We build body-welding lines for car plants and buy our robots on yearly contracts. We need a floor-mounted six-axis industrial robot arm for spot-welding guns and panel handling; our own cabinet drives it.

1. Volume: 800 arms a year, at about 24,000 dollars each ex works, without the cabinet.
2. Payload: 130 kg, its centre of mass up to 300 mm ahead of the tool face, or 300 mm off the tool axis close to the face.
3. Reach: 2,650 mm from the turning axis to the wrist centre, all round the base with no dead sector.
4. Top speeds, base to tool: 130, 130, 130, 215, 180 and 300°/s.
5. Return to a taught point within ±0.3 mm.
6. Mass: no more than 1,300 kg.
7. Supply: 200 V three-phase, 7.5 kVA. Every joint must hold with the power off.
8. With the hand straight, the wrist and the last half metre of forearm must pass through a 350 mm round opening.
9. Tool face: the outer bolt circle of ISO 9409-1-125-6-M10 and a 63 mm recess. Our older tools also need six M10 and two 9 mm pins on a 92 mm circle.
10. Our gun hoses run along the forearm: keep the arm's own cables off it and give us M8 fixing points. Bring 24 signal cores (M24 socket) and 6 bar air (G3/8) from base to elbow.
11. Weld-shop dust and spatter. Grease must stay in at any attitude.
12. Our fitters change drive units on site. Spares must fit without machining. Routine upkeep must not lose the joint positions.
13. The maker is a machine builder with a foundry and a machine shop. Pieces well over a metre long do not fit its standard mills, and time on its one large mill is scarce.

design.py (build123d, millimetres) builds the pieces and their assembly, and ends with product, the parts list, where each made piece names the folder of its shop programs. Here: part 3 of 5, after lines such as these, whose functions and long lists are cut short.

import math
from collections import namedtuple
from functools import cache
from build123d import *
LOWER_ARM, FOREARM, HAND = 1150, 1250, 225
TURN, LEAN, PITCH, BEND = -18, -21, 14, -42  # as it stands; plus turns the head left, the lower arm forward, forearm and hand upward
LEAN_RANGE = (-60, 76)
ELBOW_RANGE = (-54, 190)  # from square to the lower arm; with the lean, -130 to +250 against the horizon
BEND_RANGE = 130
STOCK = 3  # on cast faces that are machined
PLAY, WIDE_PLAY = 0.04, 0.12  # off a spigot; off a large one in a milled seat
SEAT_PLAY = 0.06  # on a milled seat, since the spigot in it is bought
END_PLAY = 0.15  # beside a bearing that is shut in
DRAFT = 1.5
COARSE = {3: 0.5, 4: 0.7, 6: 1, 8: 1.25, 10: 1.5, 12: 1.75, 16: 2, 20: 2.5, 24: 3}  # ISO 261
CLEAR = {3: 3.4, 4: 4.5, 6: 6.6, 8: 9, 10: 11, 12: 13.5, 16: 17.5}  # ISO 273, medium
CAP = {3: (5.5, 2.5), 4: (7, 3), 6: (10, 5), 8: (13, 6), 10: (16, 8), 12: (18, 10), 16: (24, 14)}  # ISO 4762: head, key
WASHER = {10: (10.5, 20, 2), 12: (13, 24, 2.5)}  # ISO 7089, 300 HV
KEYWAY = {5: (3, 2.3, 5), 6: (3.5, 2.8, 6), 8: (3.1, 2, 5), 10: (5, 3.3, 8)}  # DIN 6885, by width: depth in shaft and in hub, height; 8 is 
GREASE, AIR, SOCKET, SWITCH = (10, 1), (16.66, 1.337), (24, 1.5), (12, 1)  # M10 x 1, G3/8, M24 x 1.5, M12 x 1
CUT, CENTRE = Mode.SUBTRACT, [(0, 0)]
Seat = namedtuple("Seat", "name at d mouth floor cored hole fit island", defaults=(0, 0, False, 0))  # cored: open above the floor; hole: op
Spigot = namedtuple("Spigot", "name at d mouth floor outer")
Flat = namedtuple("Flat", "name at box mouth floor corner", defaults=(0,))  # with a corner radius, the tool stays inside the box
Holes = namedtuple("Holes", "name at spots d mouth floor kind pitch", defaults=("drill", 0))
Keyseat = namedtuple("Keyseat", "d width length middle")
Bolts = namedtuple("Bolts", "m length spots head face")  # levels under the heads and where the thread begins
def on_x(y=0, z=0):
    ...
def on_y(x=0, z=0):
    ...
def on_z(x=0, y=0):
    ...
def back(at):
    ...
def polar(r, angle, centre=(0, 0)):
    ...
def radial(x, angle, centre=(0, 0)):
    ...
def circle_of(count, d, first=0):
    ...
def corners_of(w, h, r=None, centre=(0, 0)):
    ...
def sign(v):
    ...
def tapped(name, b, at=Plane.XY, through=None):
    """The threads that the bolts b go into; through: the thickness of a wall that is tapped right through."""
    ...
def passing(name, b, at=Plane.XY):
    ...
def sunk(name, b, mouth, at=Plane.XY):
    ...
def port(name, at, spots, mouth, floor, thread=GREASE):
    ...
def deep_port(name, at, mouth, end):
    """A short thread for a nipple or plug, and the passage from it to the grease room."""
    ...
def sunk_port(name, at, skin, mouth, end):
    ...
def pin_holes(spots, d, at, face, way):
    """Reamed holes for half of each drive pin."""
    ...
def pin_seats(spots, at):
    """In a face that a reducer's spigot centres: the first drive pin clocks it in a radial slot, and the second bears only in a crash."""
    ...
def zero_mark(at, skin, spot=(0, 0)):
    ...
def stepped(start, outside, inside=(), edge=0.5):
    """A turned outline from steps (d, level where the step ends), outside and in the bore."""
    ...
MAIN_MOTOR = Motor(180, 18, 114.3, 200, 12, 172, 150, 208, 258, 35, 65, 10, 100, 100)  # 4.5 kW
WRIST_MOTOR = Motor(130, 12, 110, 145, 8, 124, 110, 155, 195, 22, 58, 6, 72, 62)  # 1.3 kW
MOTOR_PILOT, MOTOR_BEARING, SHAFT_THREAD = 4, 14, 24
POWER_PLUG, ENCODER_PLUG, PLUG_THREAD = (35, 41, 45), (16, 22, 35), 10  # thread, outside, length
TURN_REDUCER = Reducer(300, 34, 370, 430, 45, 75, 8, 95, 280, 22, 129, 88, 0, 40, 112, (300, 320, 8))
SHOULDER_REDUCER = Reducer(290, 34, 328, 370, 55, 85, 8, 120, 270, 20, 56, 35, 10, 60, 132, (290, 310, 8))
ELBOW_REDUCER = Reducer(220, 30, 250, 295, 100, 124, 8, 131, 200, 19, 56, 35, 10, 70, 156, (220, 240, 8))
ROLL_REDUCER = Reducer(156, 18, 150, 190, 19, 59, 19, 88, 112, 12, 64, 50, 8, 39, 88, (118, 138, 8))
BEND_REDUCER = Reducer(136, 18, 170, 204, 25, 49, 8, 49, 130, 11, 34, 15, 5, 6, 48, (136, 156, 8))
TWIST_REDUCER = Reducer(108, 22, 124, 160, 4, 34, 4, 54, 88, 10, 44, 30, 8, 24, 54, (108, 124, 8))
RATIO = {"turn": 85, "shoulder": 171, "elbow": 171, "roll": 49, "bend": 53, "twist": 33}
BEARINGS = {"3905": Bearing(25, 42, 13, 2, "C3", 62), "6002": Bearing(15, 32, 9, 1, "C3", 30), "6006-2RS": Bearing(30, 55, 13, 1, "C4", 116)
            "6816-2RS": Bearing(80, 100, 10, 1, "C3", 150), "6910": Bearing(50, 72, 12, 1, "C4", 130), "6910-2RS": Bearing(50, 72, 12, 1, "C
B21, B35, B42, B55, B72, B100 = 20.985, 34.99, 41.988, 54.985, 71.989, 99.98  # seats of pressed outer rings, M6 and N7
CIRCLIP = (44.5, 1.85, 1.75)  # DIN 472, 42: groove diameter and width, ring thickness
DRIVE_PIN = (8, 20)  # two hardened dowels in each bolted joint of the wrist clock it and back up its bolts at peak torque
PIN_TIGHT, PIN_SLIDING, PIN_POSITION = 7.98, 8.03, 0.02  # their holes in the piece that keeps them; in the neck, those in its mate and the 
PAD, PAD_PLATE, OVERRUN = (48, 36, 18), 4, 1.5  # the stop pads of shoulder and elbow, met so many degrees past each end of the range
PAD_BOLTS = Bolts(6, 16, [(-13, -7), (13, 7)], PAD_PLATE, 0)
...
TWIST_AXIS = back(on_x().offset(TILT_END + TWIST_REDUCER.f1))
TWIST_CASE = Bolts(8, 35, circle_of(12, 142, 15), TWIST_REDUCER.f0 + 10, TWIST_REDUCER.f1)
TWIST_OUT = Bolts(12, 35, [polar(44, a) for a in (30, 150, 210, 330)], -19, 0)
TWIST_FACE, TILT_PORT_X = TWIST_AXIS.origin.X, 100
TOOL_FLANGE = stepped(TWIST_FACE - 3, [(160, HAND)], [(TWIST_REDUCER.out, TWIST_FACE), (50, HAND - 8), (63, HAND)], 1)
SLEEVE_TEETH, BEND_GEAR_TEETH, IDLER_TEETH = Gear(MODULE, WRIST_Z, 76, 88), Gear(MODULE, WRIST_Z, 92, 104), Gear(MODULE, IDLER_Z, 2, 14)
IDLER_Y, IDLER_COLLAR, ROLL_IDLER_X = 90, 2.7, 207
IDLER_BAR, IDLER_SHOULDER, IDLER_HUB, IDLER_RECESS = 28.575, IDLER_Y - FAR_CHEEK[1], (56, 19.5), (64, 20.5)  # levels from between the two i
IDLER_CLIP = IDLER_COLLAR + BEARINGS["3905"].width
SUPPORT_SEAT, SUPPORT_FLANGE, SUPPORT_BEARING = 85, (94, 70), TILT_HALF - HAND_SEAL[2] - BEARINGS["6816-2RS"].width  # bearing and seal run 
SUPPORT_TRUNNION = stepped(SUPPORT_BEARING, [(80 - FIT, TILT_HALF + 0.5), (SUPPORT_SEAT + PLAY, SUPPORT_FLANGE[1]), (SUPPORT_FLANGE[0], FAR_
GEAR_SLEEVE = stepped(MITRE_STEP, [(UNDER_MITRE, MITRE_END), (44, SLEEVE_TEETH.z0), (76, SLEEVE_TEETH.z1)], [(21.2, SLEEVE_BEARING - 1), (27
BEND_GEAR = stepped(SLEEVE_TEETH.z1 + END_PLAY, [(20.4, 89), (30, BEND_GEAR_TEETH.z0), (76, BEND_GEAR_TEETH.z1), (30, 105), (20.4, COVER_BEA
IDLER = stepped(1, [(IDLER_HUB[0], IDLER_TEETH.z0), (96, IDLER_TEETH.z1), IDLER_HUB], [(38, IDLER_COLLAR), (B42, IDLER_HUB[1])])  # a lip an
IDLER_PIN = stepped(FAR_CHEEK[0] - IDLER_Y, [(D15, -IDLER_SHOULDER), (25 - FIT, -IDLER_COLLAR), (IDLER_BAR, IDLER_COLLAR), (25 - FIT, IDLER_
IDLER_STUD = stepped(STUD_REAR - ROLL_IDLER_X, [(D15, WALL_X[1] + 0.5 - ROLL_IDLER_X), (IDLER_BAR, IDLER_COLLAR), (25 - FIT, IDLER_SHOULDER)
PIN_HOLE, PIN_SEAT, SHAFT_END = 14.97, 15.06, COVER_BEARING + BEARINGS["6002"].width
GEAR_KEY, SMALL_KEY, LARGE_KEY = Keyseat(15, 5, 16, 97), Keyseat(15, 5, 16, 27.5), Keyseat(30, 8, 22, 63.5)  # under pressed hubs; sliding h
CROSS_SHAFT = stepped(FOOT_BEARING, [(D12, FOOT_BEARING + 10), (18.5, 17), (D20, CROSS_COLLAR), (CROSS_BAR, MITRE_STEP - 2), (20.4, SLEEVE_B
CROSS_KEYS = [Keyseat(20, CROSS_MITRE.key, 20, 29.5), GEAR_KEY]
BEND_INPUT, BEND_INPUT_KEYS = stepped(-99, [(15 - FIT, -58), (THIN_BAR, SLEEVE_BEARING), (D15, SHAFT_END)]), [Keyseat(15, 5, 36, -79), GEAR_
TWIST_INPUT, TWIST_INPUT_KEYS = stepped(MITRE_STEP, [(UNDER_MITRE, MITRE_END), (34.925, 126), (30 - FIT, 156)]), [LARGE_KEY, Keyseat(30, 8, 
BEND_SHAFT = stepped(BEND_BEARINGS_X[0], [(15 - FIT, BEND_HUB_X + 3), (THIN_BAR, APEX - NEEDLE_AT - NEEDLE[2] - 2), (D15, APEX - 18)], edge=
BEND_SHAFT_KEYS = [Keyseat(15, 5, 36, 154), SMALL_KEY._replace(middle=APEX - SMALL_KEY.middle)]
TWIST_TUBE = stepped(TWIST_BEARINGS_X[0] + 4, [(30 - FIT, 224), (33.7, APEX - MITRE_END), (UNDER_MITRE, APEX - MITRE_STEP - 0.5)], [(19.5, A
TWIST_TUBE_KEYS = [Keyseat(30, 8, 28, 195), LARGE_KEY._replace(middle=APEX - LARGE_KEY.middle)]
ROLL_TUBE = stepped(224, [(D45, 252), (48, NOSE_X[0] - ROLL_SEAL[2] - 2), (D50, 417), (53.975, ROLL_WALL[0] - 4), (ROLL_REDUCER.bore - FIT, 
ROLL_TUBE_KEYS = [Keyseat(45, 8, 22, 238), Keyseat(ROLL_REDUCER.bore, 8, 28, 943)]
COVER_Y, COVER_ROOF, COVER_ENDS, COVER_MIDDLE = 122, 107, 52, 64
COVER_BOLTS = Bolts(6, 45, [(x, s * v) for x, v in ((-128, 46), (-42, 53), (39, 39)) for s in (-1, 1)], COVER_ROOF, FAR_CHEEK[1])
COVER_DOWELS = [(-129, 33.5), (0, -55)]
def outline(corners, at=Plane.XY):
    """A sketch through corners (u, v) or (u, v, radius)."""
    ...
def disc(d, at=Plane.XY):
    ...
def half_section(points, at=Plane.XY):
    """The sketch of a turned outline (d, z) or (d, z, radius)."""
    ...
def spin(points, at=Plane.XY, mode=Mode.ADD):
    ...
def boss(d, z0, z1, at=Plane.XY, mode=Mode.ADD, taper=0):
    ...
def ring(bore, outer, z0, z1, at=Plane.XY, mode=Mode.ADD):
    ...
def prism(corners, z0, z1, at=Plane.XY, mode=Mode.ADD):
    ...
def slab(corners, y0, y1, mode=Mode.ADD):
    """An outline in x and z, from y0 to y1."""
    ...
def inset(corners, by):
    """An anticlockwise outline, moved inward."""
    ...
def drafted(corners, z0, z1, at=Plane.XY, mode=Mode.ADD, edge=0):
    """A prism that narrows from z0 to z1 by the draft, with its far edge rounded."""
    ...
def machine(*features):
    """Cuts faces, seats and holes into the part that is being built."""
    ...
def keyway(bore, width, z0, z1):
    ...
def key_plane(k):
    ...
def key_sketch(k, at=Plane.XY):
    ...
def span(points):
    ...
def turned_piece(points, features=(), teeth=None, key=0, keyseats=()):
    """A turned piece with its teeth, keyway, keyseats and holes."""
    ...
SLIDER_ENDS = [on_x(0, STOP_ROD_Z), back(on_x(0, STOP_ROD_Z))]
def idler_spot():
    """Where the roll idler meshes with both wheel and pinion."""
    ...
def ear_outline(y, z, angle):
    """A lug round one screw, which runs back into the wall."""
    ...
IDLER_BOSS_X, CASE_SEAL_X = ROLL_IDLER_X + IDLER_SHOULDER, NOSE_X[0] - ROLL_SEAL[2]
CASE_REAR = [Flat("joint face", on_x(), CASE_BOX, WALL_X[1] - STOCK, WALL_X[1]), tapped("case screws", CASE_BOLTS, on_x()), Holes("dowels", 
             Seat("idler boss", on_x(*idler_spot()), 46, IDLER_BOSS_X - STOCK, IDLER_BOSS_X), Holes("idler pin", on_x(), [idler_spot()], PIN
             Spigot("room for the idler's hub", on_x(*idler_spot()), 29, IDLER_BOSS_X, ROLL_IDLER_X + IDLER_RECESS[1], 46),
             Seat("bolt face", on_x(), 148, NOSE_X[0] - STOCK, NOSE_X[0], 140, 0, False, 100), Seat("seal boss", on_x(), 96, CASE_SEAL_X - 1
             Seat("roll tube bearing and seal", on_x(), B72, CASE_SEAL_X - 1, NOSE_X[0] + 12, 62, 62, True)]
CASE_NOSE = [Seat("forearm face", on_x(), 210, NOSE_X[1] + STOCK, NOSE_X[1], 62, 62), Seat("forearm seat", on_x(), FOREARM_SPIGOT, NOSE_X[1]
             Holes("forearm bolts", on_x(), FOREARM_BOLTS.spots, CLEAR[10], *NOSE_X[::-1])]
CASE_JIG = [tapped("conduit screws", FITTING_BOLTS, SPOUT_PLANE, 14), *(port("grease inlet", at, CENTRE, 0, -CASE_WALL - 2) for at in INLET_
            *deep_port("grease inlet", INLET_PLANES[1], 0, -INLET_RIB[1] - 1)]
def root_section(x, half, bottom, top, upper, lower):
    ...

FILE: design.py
@cache
def case_casting():
    rim = WALL_X[1] - STOCK
    with BuildPart() as room:
        drafted(inset(CASE_OUTLINE, CASE_WALL), rim, CASE_FRONT - 12, on_x(), edge=5)
        for spot in CASE_BOLTS.spots + CASE_DOWELS:
            boss(CASE_BOSS, CASE_FRONT - 10, rim, on_x(*spot), CUT, DRAFT)
        x, _, foot = CASE_INLETS["twist"]
        drafted(corners_of(*INLET_RIB, 6, (0, INLET_RIB[1] / 2)), CASE_FRONT - 10, x - 12, on_x(*foot), CUT)
    with BuildPart() as case:
        spin([(0, SPOUT_Y), (SPOUT_D, SPOUT_Y, 4), (SPOUT_D, -20, 30), (0, -20)], on_y(*SPOUT))
        slab(SPOUT_WEB, -119, -60)
        spin([(0, SPOUT_Y), (FITTING_BORE, SPOUT_Y), (FITTING_BORE, SPOUT_Y + 14), (SPOUT_D - 14, SPOUT_Y + 14), (SPOUT_D - 14, -60, 4), (0, -60)], on_y(*SPOUT), CUT)
        prism(corners_of(110, 76, 16, (-150, SPOUT[1] + 30)), rim, SPOUT[0] - 14, on_x(), CUT)  # cable window
        drafted(CASE_OUTLINE, rim, CASE_FRONT, on_x(), edge=12)
        spin([(0, rim), (CASE_BELLY, rim), (CASE_BELLY - 5, CASE_FRONT - 8, 14), (0, CASE_FRONT - 8)], on_x(*MOTOR_SPOTS["twist"]))
        loft([root_section(*row) for row in ROOT_ROWS])
        loft([disc(d, on_x(y, z).offset(x)) for x, y, z, d in ROOT_RIB], ruled=True)
        drafted(ROOT_PAD, *ROOT_PAD_X, on_x(), edge=3)
        for spot in CASE_EARS:
            boss(CASE_EAR_D, rim, rim + 42, on_x(*spot), taper=DRAFT)
        for ear in TOP_EARS:
            drafted(ear_outline(*ear), rim, rim + 42, on_x())
        add(room.part, mode=CUT)
        spin([(0, 240), (222, 240), (208, 345, 80), (152, NOSE_X[0] - STOCK, 4), (92, NOSE_X[0] - STOCK, 3), (90, CASE_SEAL_X - 1 - STOCK), (64, CASE_SEAL_X - 1 - STOCK), (64, 440), (0, 440)], on_x(), CUT)
        boss(40, CASE_FRONT - 10, IDLER_BOSS_X - STOCK, on_x(*idler_spot()), taper=3)
    return case.part


def make_gear_case():
    with BuildPart() as case:
        add(case_casting())
        machine(*CASE_REAR, *CASE_NOSE, *CASE_JIG)
    return case.part


BRACKET_FACE = Plane.XZ.offset(-BRACKET_Y)
BRACKET_HOLES = [passing("screws", BRACKET_BOLTS, on_x()), port("user socket", BRACKET_FACE, BRACKET_SPOTS[:1], 0, BRACKET_T, SOCKET), port("air port", BRACKET_FACE, BRACKET_SPOTS[1:], 0, BRACKET_T, AIR)]


def make_socket_bracket():
    x, y, t = WALL_X[0], BRACKET_Y, BRACKET_T
    with BuildPart() as bracket:
        prism([(x, y - BRACKET_LEGS[0]), (x, y, BRACKET_R + t), (x - BRACKET_LEGS[1], y), (x - BRACKET_LEGS[1], y - t), (x - t, y - t, BRACKET_R), (x - t, y - BRACKET_LEGS[0])], *BRACKET_Z)
        machine(*BRACKET_HOLES)
    return bracket.part


ROLL_PORT, ROLL_PORT_TOP = radial(ROLL_PORT_X, 90), 96
FOREARM_REAR = [Seat("end face", on_x(), FOREARM_D + 8, NOSE_X[1] - 5 - STOCK, NOSE_X[1] - 5, 80, 80), Spigot("spigot", on_x(), FOREARM_SPIGOT - WIDE_PLAY, NOSE_X[1] - 5, NOSE_X[1], FOREARM_D + 8), tapped("root bolts", FOREARM_BOLTS, on_x())]
FOREARM_FRONT = [Seat("reducer face", on_x(), 198, FOREARM_END + STOCK, FOREARM_END, 136, 136), Seat("reducer seat", on_x(), ROLL_REDUCER.body + SEAT_PLAY, FOREARM_END, FOREARM_END - 31, 136, 136, True),
                 Seat("seal seat", on_x(), ROLL_SEAL[1], ROLL_WALL[1], ROLL_WALL[1] - ROLL_SEAL[2], 62, 62, True), tapped("case bolts", ROLL_CASE, ROLL_AXIS)]
FOREARM_JIG = [*(Holes("dress pack thread", radial(*b), CENTRE, 8, BOSS_TOP, BOSS_TOP - 14, "tap", COARSE[8]) for b in FOREARM_BOSSES), port("grease inlet", ROLL_PORT, CENTRE, ROLL_PORT_TOP, 68),
               zero_mark(radial(FOREARM_END - 7, 0), ROLL_REDUCER.flange / 2)]
FOREARM_ROOM = [(84, NOSE_X[1] - 5 - STOCK), (84, 462, 6), (FOREARM_BORE, 490, 20), (FOREARM_BORE, ROLL_WALL[0], 8), (64, ROLL_WALL[0]), (64, ROLL_WALL[1]), (142, ROLL_WALL[1], 6), (142, FOREARM_END + STOCK)]


@cache
def forearm_casting():
    with BuildPart() as forearm:
        spin([(FOREARM_D, FOREARM_ROOM[0][1]), (FOREARM_D, 850, 40), (184, 895, 80), (ROLL_REDUCER.flange, 925, 80), (ROLL_REDUCER.flange, FOREARM_END + STOCK), *FOREARM_ROOM[::-1]], on_x())
        for b in FOREARM_BOSSES:
            boss(38, 73, BOSS_TOP, radial(*b), taper=20)
        boss(28, 84, ROLL_PORT_TOP, ROLL_PORT, taper=15)
    return forearm.part


def make_forearm():
    with BuildPart() as forearm:
        add(forearm_casting())
        machine(*FOREARM_REAR, *FOREARM_FRONT, *FOREARM_JIG)
    return forearm.part


# ================================================================ gears and shafts
TURN_WHEEL_HOLES = [passing("screws", TURN_WHEEL_BOLTS)]


def make_turn_wheel():
    return turned_piece(TURN_WHEEL, TURN_WHEEL_HOLES, TURN_WHEEL_TEETH)


def make_turn_pinion():
    return turned_piece(TURN_PINION, teeth=TURN_PINION_TEETH, key=MAIN_MOTOR.key)


def make_roll_wheel():
    return turned_piece(ROLL_WHEEL, teeth=WHEEL_TEETH["roll"], key=ROLL_TUBE_KEYS[0].width)


def make_twist_wheel():
    return turned_piece(TWIST_WHEEL, teeth=WHEEL_TEETH["twist"], key=TWIST_TUBE_KEYS[0].width)


def make_bend_wheel():
    return turned_piece(BEND_WHEEL, teeth=WHEEL_TEETH["bend"], key=BEND_SHAFT_KEYS[0].width)


def make_end_pinion():
    return turned_piece(END_PINION, teeth=END_PINION_TEETH, key=WRIST_MOTOR.key)


def make_middle_pinion():
    return turned_piece(MIDDLE_PINION, teeth=MIDDLE_PINION_TEETH, key=WRIST_MOTOR.key)


def make_idler_gear():
    with BuildPart() as gear:
        add(turned_piece(IDLER, teeth=IDLER_TEETH))
        ring(B42 - 1, CIRCLIP[0], IDLER_CLIP, IDLER_CLIP + CIRCLIP[1], mode=CUT)
    return gear.part


def make_idler_pin():
    return turned_piece(IDLER_PIN)


def make_idler_stud():
    return turned_piece(IDLER_STUD)


def make_support_trunnion():
    return turned_piece(SUPPORT_TRUNNION)


def make_gear_sleeve():
    return turned_piece(GEAR_SLEEVE, teeth=SLEEVE_TEETH, keyseats=[LARGE_KEY])


def make_bend_gear():
    return turned_piece(BEND_GEAR, teeth=BEND_GEAR_TEETH, key=CROSS_KEYS[1].width)


def make_roll_tube():
    return turned_piece(ROLL_TUBE, keyseats=ROLL_TUBE_KEYS)


def make_twist_tube():
    return turned_piece(TWIST_TUBE, keyseats=TWIST_TUBE_KEYS)


def make_bend_shaft():
    return turned_piece(BEND_SHAFT, keyseats=BEND_SHAFT_KEYS)


def make_cross_shaft():
    return turned_piece(CROSS_SHAFT, keyseats=CROSS_KEYS)


def make_bend_input_shaft():
    return turned_piece(BEND_INPUT, keyseats=BEND_INPUT_KEYS)


def make_twist_input_shaft():
    return turned_piece(TWIST_INPUT, keyseats=TWIST_INPUT_KEYS)


# ================================================================ wrist
FLANGE_AXIS = back(Plane.XY.offset(ROLL_FACE))
ROLL_FLANGE_FRONT = [Flat("room for the far cheek", Plane.XY.rotated((0, 0, 90)), (-90, -92, 90, -29), -178, NECK_X + 3), sunk("bolt heads", ROLL_OUT, ROLL_FACE + 178, FLANGE_AXIS), passing("reducer bolts", ROLL_OUT, FLANGE_AXIS),
                     pin_holes(NECK_PINS, PIN_SLIDING, Plane.XY, NECK_X, -1)]
ROLL_FLANGE_REAR = [sunk("neck bolt heads", NECK_BOLTS, ROLL_FACE), passing("neck bolts", NECK_BOLTS), *pin_seats(ROLL_PINS, FLANGE_AXIS)]
ROLL_DRAIN, ROLL_DRAIN_FLOOR = on_x(0, ROLL_FACE + 14), 77
ROLL_FLANGE_DRAIN = [*sunk_port("grease outlet", ROLL_DRAIN, 84, ROLL_DRAIN_FLOOR, 30), zero_mark(on_x(0, ROLL_FACE - 10), 84)]


def make_roll_flange():
    return turned_piece(ROLL_FLANGE, ROLL_FLANGE_FRONT + ROLL_FLANGE_REAR + ROLL_FLANGE_DRAIN)


CROSS = on_y(CROSS_X)
COVER_HALF = [(CROSS_X - COVER_ENDS, -54, 50), (CROSS_X / 2 - 29, -54, 20), (CROSS_X / 2, -COVER_MIDDLE, 50), (COVER_MIDDLE, -COVER_MIDDLE, COVER_MIDDLE - 4)]
COVER_OUTLINE = COVER_HALF + [(x, -z, r) for x, z, r in COVER_HALF[::-1]]
COVER_BOX = (-225, -70, 70, 70)
BODY_FAR = [Flat("cover face", on_y(), COVER_BOX, FAR_CHEEK[1] + STOCK, FAR_CHEEK[1]), Seat("mitre room", CROSS, MITRE_ROOM, FAR_CHEEK[1], 0, 60, 0), Seat("cross bearing", CROSS, B72, FAR_CHEEK[1], MITRE_SEAT, MITRE_ROOM, MITRE_ROOM, True),
            Seat("foot bearing", CROSS, 32, -MITRE_ROOM / 2, FOOT_BEARING - END_PLAY, fit=True), Seat("bearing relief", CROSS, 26, FOOT_BEARING - END_PLAY, FOOT_BEARING - 2),
            Seat("trunnion flange", on_y(), SUPPORT_FLANGE[0] + 1, FAR_CHEEK[1], SUPPORT_FLANGE[1], 77, 77), Seat("trunnion seat", on_y(), SUPPORT_SEAT, SUPPORT_FLANGE[1], FAR_CHEEK[0] - 1, 77, 77, True),
            Seat("room for the idler's hub", on_y(CROSS_X / 2), IDLER_RECESS[0], FAR_CHEEK[1], IDLER_Y - IDLER_RECESS[1], 60, 0, False, 29),
            Holes("idler pin", on_y(CROSS_X / 2), CENTRE, PIN_HOLE, *FAR_CHEEK[::-1], "ream through"), Holes("dowel", on_y(), COVER_DOWELS, 6, *FAR_CHEEK[::-1], "ream through"), tapped("cover screws", COVER_BOLTS, on_y(), FAR_CHEEK[1] - FAR_CHEEK[0])]
BODY_NEAR = [Flat("reducer face", on_y(), (-185, -110, 110, 110), NEAR_CHEEK[0] - STOCK, NEAR_CHEEK[0]), Seat("reducer bore", on_y(), BEND_REDUCER.body + SEAT_PLAY, NEAR_CHEEK[0], NEAR_CHEEK[1] + 1, 162, 162, True), tapped("case bolts", BEND_CASE, BEND_AXIS, 18),
             *deep_port("grease outlet", CROSS, NEAR_CHEEK[0], FOOT_BEARING)]  # through it a pin backs the cross shaft while its gear is pressed on
BODY_REAR = [Seat("neck face", on_x(), NECK_D + 6, NECK_X - STOCK, NECK_X, 60, 60), Spigot("spigot", on_x(), NECK_SPIGOT - WIDE_PLAY, NECK_X, NECK_X + 4, NECK_D + 6), Seat("mitre room", on_x(), MITRE_ROOM - 1, NECK_X, CROSS_X - 8, 60, 60),
             Seat("tube bearing", on_x(), B72, NECK_X, CROSS_X - MITRE_SEAT, MITRE_ROOM - 1, MITRE_ROOM - 1, True), tapped("neck bolts", NECK_BOLTS, on_x()), pin_holes(NECK_PINS, PIN_TIGHT, on_x(), NECK_X, 1)]

@cache
def body_casting():
    with BuildPart() as body:
        spin([(0, NECK_X - STOCK), (NECK_D, NECK_X - STOCK), (NECK_D, -156, 10), (0, -156)], on_x())
        boss(BARREL_D, NEAR_CHEEK[1] - 1, FAR_CHEEK[0] + 1, CROSS)
        prism(corners_of(60, 80, centre=(-206, -70)), -60, 60, mode=CUT)
        spin([(0, NECK_X - STOCK), (NECK_D, NECK_X - STOCK), (NECK_D, -170), (0, -170)], on_x())
        slab(corners_of(33, 2 * CHEEK_HALF, 8, (-159.5, 0)), NEAR_CHEEK[1] - 1, -30)
        slab([*((x, -z, *r) for x, z, *r in CHEEK_EDGE), *CHEEK_EDGE[::-1]], NEAR_CHEEK[0] - STOCK, NEAR_CHEEK[1])
        boss(206, NEAR_CHEEK[0] - STOCK, NEAR_CHEEK[1], on_y())
        slab(COVER_OUTLINE, FAR_CHEEK[0], FAR_CHEEK[1] + STOCK)
        boss(BEND_REDUCER.body - 2 * STOCK, -90, -50, on_y(), CUT)
        boss(SUPPORT_SEAT - 2 * STOCK, 50, 80, on_y(), CUT)
        boss(MITRE_ROOM - 2 * STOCK, -MITRE_ROOM / 2, 80, CROSS, CUT)
        boss(62, NECK_X - STOCK, CROSS_X, on_x(), CUT)
    return body.part


def make_wrist_body():
    with BuildPart() as body:
        add(body_casting())
        machine(*BODY_FAR, *BODY_NEAR, *BODY_REAR)
    return body.part


COVER_PORT, COVER_BOSS = (-38, 0), IDLER_Y + IDLER_SHOULDER
COVER_INNER = [Flat("joint face", on_y(), COVER_BOX, FAR_CHEEK[1] - STOCK, FAR_CHEEK[1]), *(f for at in (on_y(), CROSS) for f in (Seat("shaft bearing", at, 32, COVER_ROOF, SHAFT_END, fit=True), Seat("bearing relief", at, 26, SHAFT_END, SHAFT_END + 1))),
               Seat("idler boss", on_y(CROSS_X / 2), 36, COVER_BOSS - STOCK, COVER_BOSS), Seat("idler pin", on_y(CROSS_X / 2), PIN_SEAT, COVER_BOSS, IDLER_Y + 28, fit=True),
               Holes("dowel", on_y(), COVER_DOWELS, 6, FAR_CHEEK[1], FAR_CHEEK[1] + 12, "ream")]
COVER_OUTER = [sunk("screw heads", COVER_BOLTS, COVER_Y, on_y()), passing("screws", COVER_BOLTS, on_y()), port("grease inlet", on_y(), [COVER_PORT], COVER_Y, COVER_ROOF), zero_mark(on_y(COVER_MIDDLE - 10), COVER_Y)]


@cache
def cover_casting():
    with BuildPart() as cover:
        drafted(COVER_OUTLINE, FAR_CHEEK[1] - STOCK, COVER_Y, on_y(), edge=4)
        for x, d in ((CROSS_X, 84), (CROSS_X / 2, 103), (0, 84)):
            spin([(0, FAR_CHEEK[1] - STOCK), (d + 1, FAR_CHEEK[1] - STOCK), (d - 1, COVER_ROOF, 3), (0, COVER_ROOF)], on_y(x), CUT)
        boss(IDLER_RECESS[0], COVER_ROOF - 1, IDLER_Y + IDLER_RECESS[1] + 1.5, on_y(CROSS_X / 2), CUT, 10)
        boss(30, COVER_Y - 8, COVER_BOSS - STOCK, on_y(CROSS_X / 2), taper=5)
    return cover.part


def make_gear_cover():
    with BuildPart() as cover:
        add(cover_casting())
        machine(*COVER_INNER, *COVER_OUTER)
    return cover.part


DRUM_DRAIN, DRUM_TOP = (0, -62), span(DRUM_COVER)[1]
DRUM_COVER_HOLES = [sunk("screw heads", DRUM_BOLTS, 58), passing("screws", DRUM_BOLTS), port("grease outlet", Plane.XY, [DRUM_DRAIN], DRUM_TOP, DRUM_TOP - 8)]


def make_drum_cover():
    return turned_piece(DRUM_COVER, DRUM_COVER_HOLES)


TILT_PORTS, HUB_PORT, TILT_PORT_FLOOR = [radial(TILT_PORT_X, 90), radial(TILT_PORT_X, 270)], radial(0, 90), 68
TILT_FRONT = [Seat("reducer face", on_x(), TILT_D + 8, TILT_END + STOCK, TILT_END, 112, 112), Seat("reducer seat", on_x(), TWIST_REDUCER.body + SEAT_PLAY, TILT_END, TILT_END - 21, 112, 88, True),
              Seat("mitre bearing", on_x(), B72, 60, MITRE_SEAT, MITRE_ROOM - 2, MITRE_ROOM - 2, True), tapped("case bolts", TWIST_CASE, TWIST_AXIS)]
TILT_FAR = [Seat("mitre room", on_y(), MITRE_ROOM - 1, TILT_HALF, 8, 60, 60), Seat("bearing relief", on_y(), 94, TILT_HALF, SUPPORT_BEARING - 1, MITRE_ROOM - 1, MITRE_ROOM - 1),
            Seat("support bearing", on_y(), B100, TILT_HALF, SUPPORT_BEARING, 94, 94, True)]
TILT_NEAR = [Seat("carrier seat", BEND_AXIS, BEND_REDUCER.out + SEAT_PLAY, 4, 0, fit=True), Holes("shaft hole", BEND_AXIS, CENTRE, 22, 0, -24), tapped("carrier bolts", BEND_OUT, BEND_AXIS),
             *pin_seats(BEND_PINS, BEND_AXIS)]
TILT_GREASE = [[Holes("port recess", at, CENTRE, 22, TILT_D / 2, TILT_PORT_FLOOR, "sink"), port("grease port", at, CENTRE, TILT_PORT_FLOOR, 43)] for at in TILT_PORTS]
TILT_GREASE[0] += sunk_port("inlet of the mitres and reducer 5", HUB_PORT, TILT_HUB_D / 2 + 1, TILT_PORT_FLOOR, 32)
TILT_MARKS = [zero_mark(radial(TILT_END - 7, 0), TILT_D / 2), zero_mark(on_y(COVER_MIDDLE + 10), TILT_HALF)]  # of twist and bend


@cache
def tilt_casting():
    with BuildPart() as housing:
        spin([(0, 0), (TILT_HUB_D - 4, 0), (TILT_D, 50, 150), (TILT_D, TILT_END + STOCK), (0, TILT_END + STOCK)], on_x())
        for s in (-1, 1):
            prism([(-10, s * TILT_HALF), (TILT_FLATS, s * TILT_HALF, 2.5), (TILT_FLATS + 1.5, s * 90), (-10, s * 90)], -90, 90, mode=CUT)
        spin([(0, -TILT_HALF), (TILT_HUB_D - 1.5, -TILT_HALF), (TILT_HUB_D + 1.5, 0), (TILT_HUB_D - 1.5, TILT_HALF), (0, TILT_HALF)], on_y())
        spin([(0, -37), (MITRE_ROOM + 0.5, -37, 3), (MITRE_ROOM + 0.5, 60), (90, 60, 4), (92, 128), (116, 128), (116, 150), (0, 150)], on_x(), CUT)
        boss(62, 0, TILT_HALF, on_y(), CUT)
    return housing.part


def make_tilt_housing():
    with BuildPart() as housing:
        add(tilt_casting())
        machine(*TILT_FRONT, *TILT_FAR, *TILT_NEAR, *TILT_GREASE[0], *TILT_GREASE[1], *TILT_MARKS)
    return housing.part


TOOL_AXIS = back(Plane.XY.offset(TWIST_FACE))
TOOL_HOLES = [sunk("bolt heads", TWIST_OUT, TWIST_FACE - HAND, TOOL_AXIS), passing("reducer bolts", TWIST_OUT, TOOL_AXIS), Holes("tool threads", Plane.XY, circle_of(6, 125) + circle_of(6, 92), 10, HAND, HAND - 14, "tap", COARSE[10]),
              Holes("outer pin holes", Plane.XY, circle_of(2, 125, 90), 10, HAND, HAND - 8, "ream"), Holes("inner pin holes", Plane.XY, circle_of(2, 92, 90), 9, HAND, HAND - 8, "ream")]
TOOL_REAR, TOOL_MARK = pin_seats(TWIST_PINS, TOOL_AXIS), [zero_mark(on_x(0, TWIST_FACE + 5), TILT_D / 2)]


def make_tool_flange():
    return turned_piece(TOOL_FLANGE, TOOL_HOLES + TOOL_REAR + TOOL_MARK)


# ================================================================ bought parts
def hexagon(across):
    return circle_of(6, across / math.cos(math.radians(30)))


def octagon(across):
    return circle_of(8, across / math.cos(math.radians(22.5)), 22.5)


def thread(male, d, pitch, z0, z1, spot=(0, 0), at=Plane.XY):
    return {"male": male, "d": d, "pitch": pitch, "from": list(at.from_local_coords((*spot, z0))), "to": list(at.from_local_coords((*spot, z1)))}


def threads_of(*features):
    return [thread(False, f.d, f.pitch, f.mouth, f.floor, spot, f.at) for f in features if isinstance(f, Holes) and f.pitch for spot in f.spots]


def make_screw(m, length):  # ISO 4762
    with BuildPart() as screw:
        revolve(half_section([(0, -length), (m, -length), (m, 0), (CAP[m][0], 0), (CAP[m][0], 0.9 * m), (CAP[m][0] - 0.2 * m, m), (0, m)]), Axis.Z)
        prism(hexagon(CAP[m][1]), 0.45 * m, m, mode=CUT)
    return screw.part


def make_ring(bore, outer, width):  # bushes, washers, needle bearing
    return turned_piece(stepped(0, [(outer, width)], [(bore, width)]))


def make_washer(m):  # ISO 7089
    with BuildPart() as washer:
        ring(*WASHER[m][:2], 0, WASHER[m][2])
    return washer.part


def make_dowel(d, length):  # ISO 2338, ISO 8734
    return turned_piece(stepped(0, [(d, length)]))


def make_key(k):  # DIN 6885 A
    with BuildPart() as key:
        extrude(key_sketch(k), KEYWAY[k.width][2])
    return key.part


def make_circlip():  # DIN 472
    outer, lug, gap = CIRCLIP[0] / 2, 5.5, 12
    with BuildPart() as clip:
        with BuildSketch():
            Circle(outer)
            with Locations((0, -1)):
                Circle(outer - 3.1, mode=CUT)
            with Locations(*(polar(outer - lug / 2 - 0.1, 270 + s * 26) for s in (-1, 1))):
                Circle(lug / 2)
                Circle(1.25, mode=CUT)
            Rectangle(gap, 2 * outer, align=(Align.CENTER, Align.MAX), mode=CUT)
        extrude(amount=CIRCLIP[2])
    return clip.part


def make_set_screw(m, length):  # ISO 4026
    with BuildPart() as screw:
        spin(stepped(-length, [(m, 0)], edge=1))
        prism(hexagon(m / 2), 0, -m / 2, mode=CUT)
    return screw.part


def make_piston_nut():
    with BuildPart() as nut:
        extrude(outline(hexagon(36)), 21.5)
        boss(ROD_THREAD, 0, 22, mode=CUT)
    return nut.part


def make_shaft_seal(bore, outer, width, squeeze=2.5):
    return turned_piece([(bore + 3, 0), (outer, 0), (outer, width), (outer - 5, width), (outer - 5, 2.5), (bore + 7, 2.5), (bore + 5, width - 2), (bore - squeeze, width - 2), (bore - squeeze, width - 4)])


def make_nipple():  # DIN 71412 A
    with BuildPart() as nipple:
        spin([(0, -5.5), (10, -5.5), (10, 3), (7, 3), (4.5, 6.5), (6.5, 8), (4, 10.5), (0, 10.5)])
        extrude(outline(hexagon(11)), 3)
    return nipple.part


def make_screw_plug(d, length, head, height, across):  # DIN 908
    with BuildPart() as plug:
        spin(stepped(-length, [(d, 0), (head, height)], edge=0.3))
        prism(hexagon(across), height - across, height, mode=CUT)
    return plug.part


def make_stop_plate():
    with BuildPart() as plate:
        extrude(outline(corners_of(*PAD[:2], 2)), PAD_PLATE)
        machine(passing("screws", PAD_BOLTS))
    return plate.part


def make_stop_pad():
    with BuildPart() as pad:
        prism(corners_of(*PAD[:2], 2), PAD_PLATE, PAD[2])
        machine(sunk("screw heads", PAD_BOLTS, PAD[2]))
    return pad.part


def make_stop_cushion():
    with BuildPart() as cushion:
        extrude(outline(corners_of(*CUSHION[:2], 7)), CUSHION[2])
        boss(SPRING_BORE, -CUSHION[0] / 2, SPRING_IN_CUSHION - CUSHION[0] / 2, SLIDER_ENDS[0], CUT)
        boss(STOP_ROD[0] - 0.2, 0, CUSHION[0] / 2, SLIDER_ENDS[0], CUT)
    return cushion.part


def race(b):
    """A bearing's ball circle, its ball, and a plane through each row."""
    circle, pitch = (b.bore + b.outer) / 2, 0.45 * b.width
    return circle, min(0.28 * (b.outer - b.bore), 0.55 * b.width), [Plane((circle / 2, 0, b.width / 2 + pitch * (k - (b.rows - 1) / 2)), (0, 0, 1), (0, 1, 0)) for k in range(b.rows)]


def make_bearing_ring(size, outer):
    b = BEARINGS[size]
    circle, ball, rows = race(b)
    with BuildPart() as part:
        bore, across = (circle + 0.6 * ball, b.outer) if outer else (b.bore, circle - 0.6 * ball)
        spin(stepped(0, [(across, b.width)], [(bore, b.width)], 0.3))
        for row in rows:
            revolve(disc(ball + 0.04, row), Axis.Z, mode=CUT)
    return part.part


def make_bearing_balls(size):
    circle, ball, rows = race(BEARINGS[size])
    with BuildPart() as part:
        for row in rows:
            revolve(outline(octagon(0.92 * ball), row), Axis.Z)
        for first, second in zip(rows, rows[1:]):
            ring(circle - 1, circle + 1, first.origin.Z, second.origin.Z)
    return part.part


def make_eye_bearing_ring(outer):
    (bore, across, width), (inner_race, outer_race, rollers) = EYE_BEARING, EYE_ROLLERS
    rib = (2 * inner_race + outer_race) / 3
    if outer:
        return turned_piece(stepped(0.5 - width / 2, [(across, width / 2 - 0.5)], [(rib + 0.2, -rollers / 2), (inner_race + PLAY, rollers / 2), (rib + 0.2, width / 2 - 0.5)]))
    return turned_piece(stepped(-width / 2, [(rib, -rollers / 2 - 0.1), (inner_race, rollers / 2 + 0.1), (rib, width / 2)], [(bore, width / 2)]))


def make_mitre_gear(teeth, face, key, tips, front, hub):
    """Straight teeth on a 45 degree cone whose apex is the origin; one tooth points along x."""
    r, s = MODULE * teeth / 2, math.sqrt(0.5)
    toe, bore = 1 - face * s / r, min(hub)[0]

    def heel(up, k=1):
        return 2 * k * (r + s * up * MODULE), k * (r - s * up * MODULE)

    def gap(k):
        half = [(1.42, 1.45), (0.83, 0), (0.5, -1.25)]  # width and height, in modules
        return outline([(k * MODULE * side * w, k * MODULE * h) for side, run in ((1, half), (-1, half[::-1])) for w, h in run], Plane((k * r, 0, k * r), (0, -1, 0), (s, 0, s)))
    with BuildPart(mode=Mode.PRIVATE) as space:
        loft([gap(toe - 0.1), gap(1.1)], ruled=True)
    with BuildPart() as gear:
        spin([(hub[-1][0], front), (2 * (2 * toe * r - front), front), heel(1, toe), heel(1), heel(-2), *hub])
        split(bisect_by=Plane.XY.offset(tips))
        with Locations(*[Rot(0, 0, 360 * (k + 0.5) / teeth) for k in range(teeth)]):
            add(space.part, mode=CUT)
        keyway(bore, key, 0, span(hub)[1])
    return gear.part


def power_socket(m):
    return on_z(m.body / 2 + 22).offset(m.stator - 15)


def motor_levels(m):
    """Where the two bearings, the stack and the brake disc begin."""
    return 2, m.stator - MOTOR_BEARING - 2, (m.stator - m.stack) / 2, m.stator + 1


def make_motor_frame(m):
    front, rear, _, _ = motor_levels(m)
    journal, seat, room = m.shaft + 8, m.shaft + 36, m.body - 14
    with BuildPart() as frame:
        extrude(outline(corners_of(m.square, m.square, 14)), m.flange)
        extrude(outline(octagon(m.body)), m.stator)
        boss(m.pilot - PLAY, 0, -MOTOR_PILOT)
        prism(corners_of(46, 42, 5, (-2, 0)), -32, 0, power_socket(m))
        boss(POWER_PLUG[0], 0, PLUG_THREAD, power_socket(m))
        spin([(0, -MOTOR_PILOT), (journal + 0.2, -MOTOR_PILOT), (journal + 0.2, front - 0.1), (seat, front - 0.1), (seat, front + MOTOR_BEARING), (room, front + MOTOR_BEARING), (room, rear), (seat, rear),
              (seat, rear + MOTOR_BEARING + 0.1), (journal + 2, rear + MOTOR_BEARING + 0.1), (journal + 2, m.stator), (0, m.stator)], mode=CUT)
        machine(Holes("flange holes", Plane.XY, circle_of(4, m.circle, 45), CLEAR[m.m], m.flange, 0))
    return frame.part


def make_motor_stator(m):
    z, room = motor_levels(m)[2], m.body - 14
    return turned_piece(stepped(z - 7, [(room - 14, z), (room, z + m.stack), (room - 14, z + m.stack + 7)], [(m.rotor + 10, z), (m.rotor + 1.6, z + m.stack), (m.rotor + 10, z + m.stack + 7)]))


def shaft_thread(m):
    return Holes("shaft thread", Plane.XY, CENTRE, 8, -m.reach, SHAFT_THREAD - m.reach, "tap", COARSE[8])


def make_motor_rotor(m):
    """Shaft, key, magnets and the brake's lined disc."""
    front, rear, z, lining = motor_levels(m)
    journal, key = m.shaft + 8, Keyseat(m.shaft, m.key, 32, 20 - m.reach)
    shoulder = -6 if m is MAIN_MOTOR else WALL_X[0] + PINION_HALF - PINION_X
    with BuildPart() as rotor:
        spin(stepped(-m.reach, [(m.shaft, shoulder), (journal, front + MOTOR_BEARING + 0.1), (journal + 8, z), (m.rotor, z + m.stack), (journal + 8, rear - 0.1), (journal, lining), (m.body - 48, lining + 6), (12, m.brake + 20)]))
        extrude(key_sketch(key, key_plane(key)), KEYWAY[m.key][2])
        machine(shaft_thread(m))
    return rotor.part


def make_motor_bearing(m):
    return make_ring(m.shaft + 8 + PLAY, m.shaft + 36 - PLAY, MOTOR_BEARING)


def make_motor_brake(m):
    """Pressure plate, springs and coil, in their housing."""
    return turned_piece(stepped(m.stator, [(m.body - 8, m.brake)], [(m.body - 44, motor_levels(m)[3] + 6.3), (20, m.brake)], 2))


def make_motor_encoder(m):
    return turned_piece(stepped(m.brake, [(92, m.encoder), (ENCODER_PLUG[0], m.encoder + PLUG_THREAD)], [(12.2, m.brake + 21), (0, m.encoder + PLUG_THREAD)], 1))


def make_plug(screwed, outer, length):
    return turned_piece(stepped(0, [(outer, 16), (outer - 6, length)], [(screwed, PLUG_THREAD + 1), (0, length)], 1))


def main_bearing_levels(r):
    return max(r.thick, r.start + r.seal[2] + 1), r.length - 4 - r.ring


def make_reducer_case(r, *features):
    """The pin ring, with seats for the output seal and both main bearings."""
    (front, rear), seat = main_bearing_levels(r), r.barrel + 2 * r.ring
    outside = [(d, z) for (d, z), begin in zip(((r.body, r.f0), (r.flange, r.f1), (r.body, r.length)), (r.start, r.f0, r.f1)) if z > begin]
    inside = [(r.seal[1], front - 0.1), (seat, front + r.ring), (r.barrel + 2, rear), (seat, r.length)]
    return turned_piece(stepped(r.start, [(d - PLAY * (d == r.body), z) for d, z in outside], inside), features)


def make_reducer_carrier(r, *features):
    """The output flange, with the cranks and cycloidal discs that it carries."""
    rear = main_bearing_levels(r)[1] + r.ring
    return turned_piece(stepped(0, [(r.out - PLAY, r.thick - 1), (r.barrel + r.ring / 2, main_bearing_levels(r)[0] - 0.05), (r.barrel - PLAY, rear + 0.05), (r.barrel + r.ring, r.length - 0.5)],
                                [(r.sleeve + 0.1, r.length - 14.1), (r.sleeve + 11, r.length - 5.9), (r.sleeve + 0.1, r.length - 0.5)]), features)


def make_reducer_input(r, *features):
    return turned_piece(stepped(r.s0, [(r.sleeve - PLAY, r.length - 14), (r.sleeve + 10, r.length - 6), (r.sleeve - PLAY, r.s1)], [(r.bore, r.s1)]), features, key=r.key)


def make_main_bearing(r):
    return make_ring(r.barrel, r.barrel + 2 * r.ring, r.ring)


def make_output_seal(r):
    return make_shaft_seal(*r.seal)


def make_conduit_elbow():
    """Its flange lies on z = 0; the conduit leaves along x."""
    turn = Axis((FITTING_R, 0, FITTING_FLANGE[1]), (0, 1, 0))
    with BuildPart() as elbow:
        boss(FITTING_FLANGE[0], 0, FITTING_FLANGE[1])
        revolve(disc(FITTING_D, Plane.XY.offset(FITTING_FLANGE[1])), turn, 90)
        revolve(disc(FITTING_BORE, Plane.XY.offset(FITTING_FLANGE[1])), turn, 90, mode=CUT)
        boss(FITTING_BORE, 0, FITTING_FLANGE[1], mode=CUT)
        ring(CONDUIT_D + 0.5, FITTING_D + 2, FITTING_R, FITTING_R + FITTING_NUT, on_x(0, FITTING_FLANGE[1] + FITTING_R))
        machine(passing("flange holes", FITTING_BOLTS))
    return elbow.part


def make_inlet():
    with BuildPart() as inlet:
        extrude(outline(corners_of(*INLET_FLANGE[:2], 4)), INLET_FLANGE[2])
        prism(corners_of(117, 42, 5), 0, 28)
        for s in (-1, 1):
            prism(corners_of(26, INLET_LEVERS, 3, (s * 48, 0)), 12, 26)  # locking levers
        prism(corners_of(INLET_CUT[0] - 1, INLET_CUT[1] - 1, 3), 0, -SOCKET_TAIL)
        prism(corners_of(110, 35, 3), 12, 28, mode=CUT)
        machine(passing("flange holes", INLET_BOLTS._replace(head=INLET_FLANGE[2], face=0)))
    return inlet.part


def make_bulkhead(d, across, height, tail, bore=0):
    """A socket, air fitting, valve or switch that screws into a wall."""
    with BuildPart() as part:
        spin(stepped(-tail, [(d, 0), (d - 1, height)], [(0, height - 3), (d - 5, height)]))
        extrude(outline(hexagon(across)), 5)
        if bore:
            boss(bore, -tail, height, mode=CUT)
    return part.part


def make_harness_clip():
    with BuildPart() as clip:
        extrude(outline(corners_of(20, 84, 4)), CLIP_BOLTS.head)
        boss(2 * CLIP_RISE - 2, -10, 10, on_x(0, CLIP_RISE))
        boss(CLIP_BORE, -10, 10, on_x(0, CLIP_RISE), CUT)
        machine(passing("screws", CLIP_BOLTS))
    return clip.part


def make_earth_lug():  # DIN 46234
    with BuildPart() as lug:
        extrude(outline(corners_of(24, 11, 3, (-6.5, 0))), EARTH_BOLT.face - EARTH_BOLT.head)
        boss(6, -18, -10, on_x(0, 3.5))
        boss(6.5, 0, 2, mode=CUT)
    return lug.part


def make_sealing_cap():
    return turned_piece(stepped(0, [(50.3, 10)], [(45, 8), (0, 10)]))


def make_standoff():
    with BuildPart() as standoff:
        extrude(outline(hexagon(5.5)), STANDOFF)
        boss(3, 0, STANDOFF, mode=CUT)
    return standoff.part


BATTERY_THREADS = Holes("threaded inserts", Plane.XY, BATTERY_SCREWS, 3, 0, BATTERY_SIZE[2], "tap through", COARSE[3])
CELL_AXES = [on_x(s * CELL_PITCH / 2, BATTERY_FLOOR + CELL[0] / 2) for s in (-1, 1)]


def make_battery_box():
    with BuildPart() as box:
        extrude(outline(corners_of(*BATTERY_SIZE[:2], 4)), BATTERY_SIZE[2])
        prism(corners_of(CELL[1] + 4, CELL_PITCH + CELL[0] + 0.2, 1), BATTERY_FLOOR, BATTERY_SIZE[2], mode=CUT)
        for at in CELL_AXES:
            for s in (-1, 1):
                boss(5, s * CELL[1] / 2, s * (CELL[1] / 2 + 3), at)
        boss(BATTERY_NOZZLE, 0, -PLATE_T - 2)
        machine(BATTERY_THREADS)
    return box.part


def make_battery_lid():
    with BuildPart() as lid:
        extrude(outline(corners_of(*BATTERY_SIZE[:2], 4)), BATTERY_LID)
        machine(Holes("screws", Plane.XY, BATTERY_SCREWS, CLEAR[3], BATTERY_LID, 0))
    return lid.part


def make_cell():
    return turned_piece(stepped(-CELL[1] / 2, [(CELL[0], CELL[1] / 2 - 1), (5.5, CELL[1] / 2)], edge=0.3))


def make_guide_liner():
    """One half shell."""
    half, (rim, lip) = (GUIDE_Z[1] - GUIDE_Z[0]) / 2 + 0.3, LINER_RIM
    with BuildPart() as shell:
        revolve(half_section([(LINER_BORE, -half - lip, 7), (rim, -half - lip), (rim, -half), (LINER_D, -half), (LINER_D, half), (rim, half), (rim, half + lip), (LINER_BORE, half + lip, 7)]), Axis.Z, 180)
    return shell.part

REDUCERS = {  # sizes; holes of case, carrier and input; rated N m; grams of case and carrier
    "Turn": (TURN_REDUCER, [passing("", TURN_CASE)], [tapped("", TURN_OUT)], [tapped("", TURN_WHEEL_BOLTS, Plane.XY.offset(-TURN_AXIS.origin.Z))], 3136, (24000, 35000)),
    "Shoulder": (SHOULDER_REDUCER, [passing("", SHOULDER_CASE)], [sunk("", SHOULDER_OUT, SHOULDER_REDUCER.length), passing("", SHOULDER_OUT)], [], 4410, (17500, 43000)),
    "Elbow": (ELBOW_REDUCER, [sunk("", ELBOW_CASE, ELBOW_REDUCER.f0), passing("", ELBOW_CASE)], [tapped("", ELBOW_OUT)], [], 3724, (12500, 27000)),
    "Roll": (ROLL_REDUCER, [sunk("", ROLL_CASE, ROLL_REDUCER.f0), passing("", ROLL_CASE)], [tapped("", ROLL_OUT, through=ROLL_REDUCER.thick - 1), pin_holes(ROLL_PINS, PIN_TIGHT, Plane.XY, 0, 1)], [], 780, (5000, 4800)),
    "Bend": (BEND_REDUCER, [sunk("", BEND_CASE, BEND_REDUCER.f1), passing("", BEND_CASE), tapped("", DRUM_BOLTS)], [sunk("", BEND_OUT, BEND_REDUCER.length), passing("", BEND_OUT), pin_holes(BEND_PINS, PIN_TIGHT, Plane.XY, 0, 1)], [], 830, (3000, 4300)),
    "Twist": (TWIST_REDUCER, [sunk("", TWIST_CASE, TWIST_REDUCER.f0), passing("", TWIST_CASE)], [tapped("", TWIST_OUT, through=TWIST_REDUCER.thick - 2), pin_holes(TWIST_PINS, PIN_TIGHT, Plane.XY, 0, 1)], [], 520, (2300, 2500))}

# ================================================================ where each copy stands, on which body, and when it goes in
places, bodies, joins, joints, couples = {}, {"base": []}, [], [], []

HEAD = Rot(0, 0, 0)
BASE = Rot(0, 0, -TURN)
ARM = ARM_FRAME
FORE = Pos((ARM * Pos(0, 0, LOWER_ARM)).position) * Rot(0, -PITCH, 0)
WRIST = FORE * Pos(FOREARM, 0, 0)
TILT = WRIST * Rot(0, -BEND, 0)
PULL = (CRANK_AT - PIVOT).normalized()
BALANCER = Plane(PIVOT, Vector(0, 1, 0).cross(PULL), PULL).location
ROD = BALANCER * Pos(0, 0, (CRANK_AT - PIVOT).length)
FLIP = Rot(180, 0, 0)


def up(z):
    return Pos(0, 0, z)


def axis_of(place):
    return Plane(place).z_dir


def put(piece, body, *spots):
    """Sets copies of a piece on a body, and gives their names."""
    names = [f"{piece}-{len(places.setdefault(piece, [])) + k + 1}" for k in range(len(spots))]
    places[piece] += spots
    bodies.setdefault(body, []).extend(names)
    return names


def step(names, way=None, travel=0, then=None):
    if then:
        return {"put": names, "path": [list(way * travel), list(then)]}
    return {"put": names, "from": list(way), "travel": travel} if travel else {"put": names}


def group(name, steps, way, travel):
    return [{"group": name, "steps": steps}, step(["@" + name], way, travel)]


def bolt(b, body, place, travel=0, then=None):
    """The step that drives the bolts b. All are class 12.9, set with thread lock, which also seals those that go through into grease."""
    down = b.face < b.head
    names = put(f"Screw M{b.m}x{b.length}", body, *(place * Pos(*spot, b.head) * (Pos() if down else FLIP) for spot in b.spots))
    return step(names, axis_of(place) * (1 if down else -1), travel or b.length + 2, then)


def washered(b, body, place, travel=0, then=None):
    """The same on hardened washers, where the heads would sink into cast aluminium."""
    way, thick = sign(b.head - b.face), WASHER[b.m][2]
    washers = put(f"Washer M{b.m}", body, *(place * Pos(*spot, min(b.head, b.head + way * thick)) for spot in b.spots))
    return [step(washers, axis_of(place) * way, travel or b.length + 2, then), bolt(b._replace(head=b.head + way * thick), body, place, travel, then)]


def press(first, second):
    joins.extend([a, b, "press"] for a in first for b in second)


def hinge(name, on, place, limits=None, moves=None):
    joints.append({"name": name, "type": "hinge", "on": on, "moves": moves or name, "at": list(place.position), "axis": list(axis_of(place)), **({"range": list(limits)} if limits else {})})


def couple(follows, drive, ratio, follower, driver, **more):
    couples.append({"follows": follows, "drive": drive, "ratio": ratio, "between": [follower[0], driver[0]], **more})


def meshed(driver, teeth, place, own):
    """Turns a gear about its axis until it meshes with the driver; gives its place, and its turns for one of the driver."""
    a, b = Plane(driver), Plane(place)
    point = (a.origin + b.origin) / 2 if abs(a.z_dir.dot(b.z_dir)) > 0.5 else a.origin + a.z_dir + b.z_dir
    sense = sign(a.z_dir.cross(point - a.origin).dot(b.z_dir.cross(point - b.origin)))
    at_a, at_b = (math.degrees(math.atan2(p.to_local_coords(point).Y, p.to_local_coords(point).X)) for p in (a, b))
    return place * Rot(0, 0, (at_b - sense * (at_a * teeth - 180) / own) % (360 / own)), sense * teeth / own


def bearing(size, place, housing, shaft, cage=None):
    """A ball bearing between two (body, copies)."""
    outer, inner = put(f"Bearing {size} outer ring", housing[0], place), put(f"Bearing {size} inner ring", shaft[0], place)
    press(outer, housing[1])
    press(inner, shaft[1])
    return outer + inner + put(f"Bearing {size} balls", cage or housing[0], place)


def idler_on(frame, body, gear, place, cage=None):
    """The steps that lock a bearing in an idler and slide both onto their pin."""
    way, circlip = axis_of(place), put("Circlip", body, place * up(IDLER_CLIP + CIRCLIP[1] - CIRCLIP[2]))
    joins.append([*circlip, *gear, "snap"])
    return group(body, [step(gear), step(bearing("3905", place * up(IDLER_COLLAR), (body, gear), (frame, []), cage), way, 20), step(circlip, way, 8)], way, 35)


def key(k, body, place, then=None):
    names = put(f"Key {k.width}x{k.length}", body, place * key_plane(k).location)
    return step(names, Plane(place).x_dir, 3.2 if then else 8, then)


def motor(axis, m, body, place, rotor_place=None, cages=()):
    """A servo motor: all its copies, and the steps that bolt it on and plug it in."""
    kind, turning = "Main motor" if m is MAIN_MOTOR else "Wrist motor", f"{axis} motor"
    fixed = [put(f"{kind} {part}", body, place) for part in ("frame", "stator", "brake", "encoder")]
    rotor = put(f"{kind} rotor", turning, rotor_place or place)
    races = [put(f"{kind} bearing", on, place * up(z))[0] for z, on in zip(motor_levels(m), [*cages, body, body][:2])]
    for name, on in zip([*cages, turning], [body, *cages]):
        hinge(name, on, place)
    plugs[axis] = place * power_socket(m).location, place * up(m.encoder)
    motors[axis] = fixed[1] + rotor
    fastening = [bolt(MAIN_MOTOR_BOLTS if m is MAIN_MOTOR else WRIST_MOTOR_BOLTS, body, place), step(put("Power plug", body, plugs[axis][0]) + put("Encoder plug", body, plugs[axis][1]), axis_of(place), 15)]
    return sum(fixed, []) + rotor + races, fastening


def pinion_on(axis, piece, place, end):
    """A pinion on its motor's shaft, held by a washer and a screw at the end."""
    body = f"{axis} motor"
    pinion = put(piece, body, place)
    return pinion, [step(pinion, axis_of(end), 70), step(put("Shaft washer", body, end), axis_of(end), 10), bolt(Bolts(8, 25 if axis == "turn" else 40, CENTRE, 3, 0), body, end)]


def reducer(name, case, carrier, driven):
    """A reducer from three (body, place); gives all its copies. Its input turns in the case, and follows the joint."""
    r = REDUCERS[name][0]
    names = [put(f"{name} reducer {part}", *where) for part, where in (("case", case), ("carrier", carrier), ("input", driven))]
    extras = put(f"{name} reducer main bearing", case[0], *(case[1] * up(z) for z in main_bearing_levels(r)))
    return sum(names, []) + extras + put(f"{name} reducer seal", case[0], case[1] * up(r.start))


def reduces(name, follows, sense):
    couple(follows, name.lower(), sense * RATIO[name.lower()], [f"{name} reducer input-1"], [f"{name} reducer carrier-1"], unit=True)


def nipple(body, place):  # the joint faces of each grease room get liquid gasket, which is no piece
    return step(put("Grease nipple", body, place), axis_of(place), 10)


def drain(body, place):
    return step(put("Drain plug", body, place), axis_of(place), 12)


def pad(body, place):
    unit = put("Stop pad", body, place) + put("Stop plate", body, place)
    joins.append([*unit, "glue"])
    return [step(unit, axis_of(place), 10), bolt(PAD_BOLTS, body, place)]


def clip(body, place):
    return [step(put("Harness clip", body, place), axis_of(place), 20), bolt(CLIP_BOLTS, body, place)]


def pinned(spots, body, place, into):
    """The step that presses drive pins half way into a face, whose outside is the place's z."""
    pins = put("Drive pin", body, *(place * Pos(*spot, -DRIVE_PIN[1] / 2 - 0.5) for spot in spots))
    press(pins, into)
    return step(pins, axis_of(place), 14)


def pinned_reducer(name, unit, spots, body, place, way, travel):
    """The steps that press the drive pins into a reducer's carrier on the bench, and bring it in."""
    return group(name, [step(unit), pinned([(u, -v) for u, v in spots], body, place * FLIP, unit[1:2])], way, travel)


def greased(body, inlet, outlet):
    return [nipple(body, inlet), drain(body, outlet)]


plugs, motors = {}, {}
Z, Y = Vector(0, 0, 1), Vector(0, 1, 0)
AHEAD, TOOLWARD = Plane(FORE).x_dir, Plane(TILT).x_dir
hinge("turn", "base", HEAD, (-180 - TURN, 180 - TURN), "head")
hinge("shoulder", "head", SHOULDER.location, [a - LEAN for a in LEAN_RANGE], "lower arm")
hinge("elbow", "lower arm", FORE * back(on_y()).location, [a - PITCH - LEAN for a in ELBOW_RANGE], "forearm")
hinge("roll", "forearm", WRIST * on_x().location, (-360, 360), "wrist")
hinge("bend", "wrist", WRIST * back(on_y()).location, (-BEND_RANGE - BEND, BEND_RANGE - BEND), "hand")
hinge("twist", "hand", TILT * on_x().location, (-360, 360), "flange")
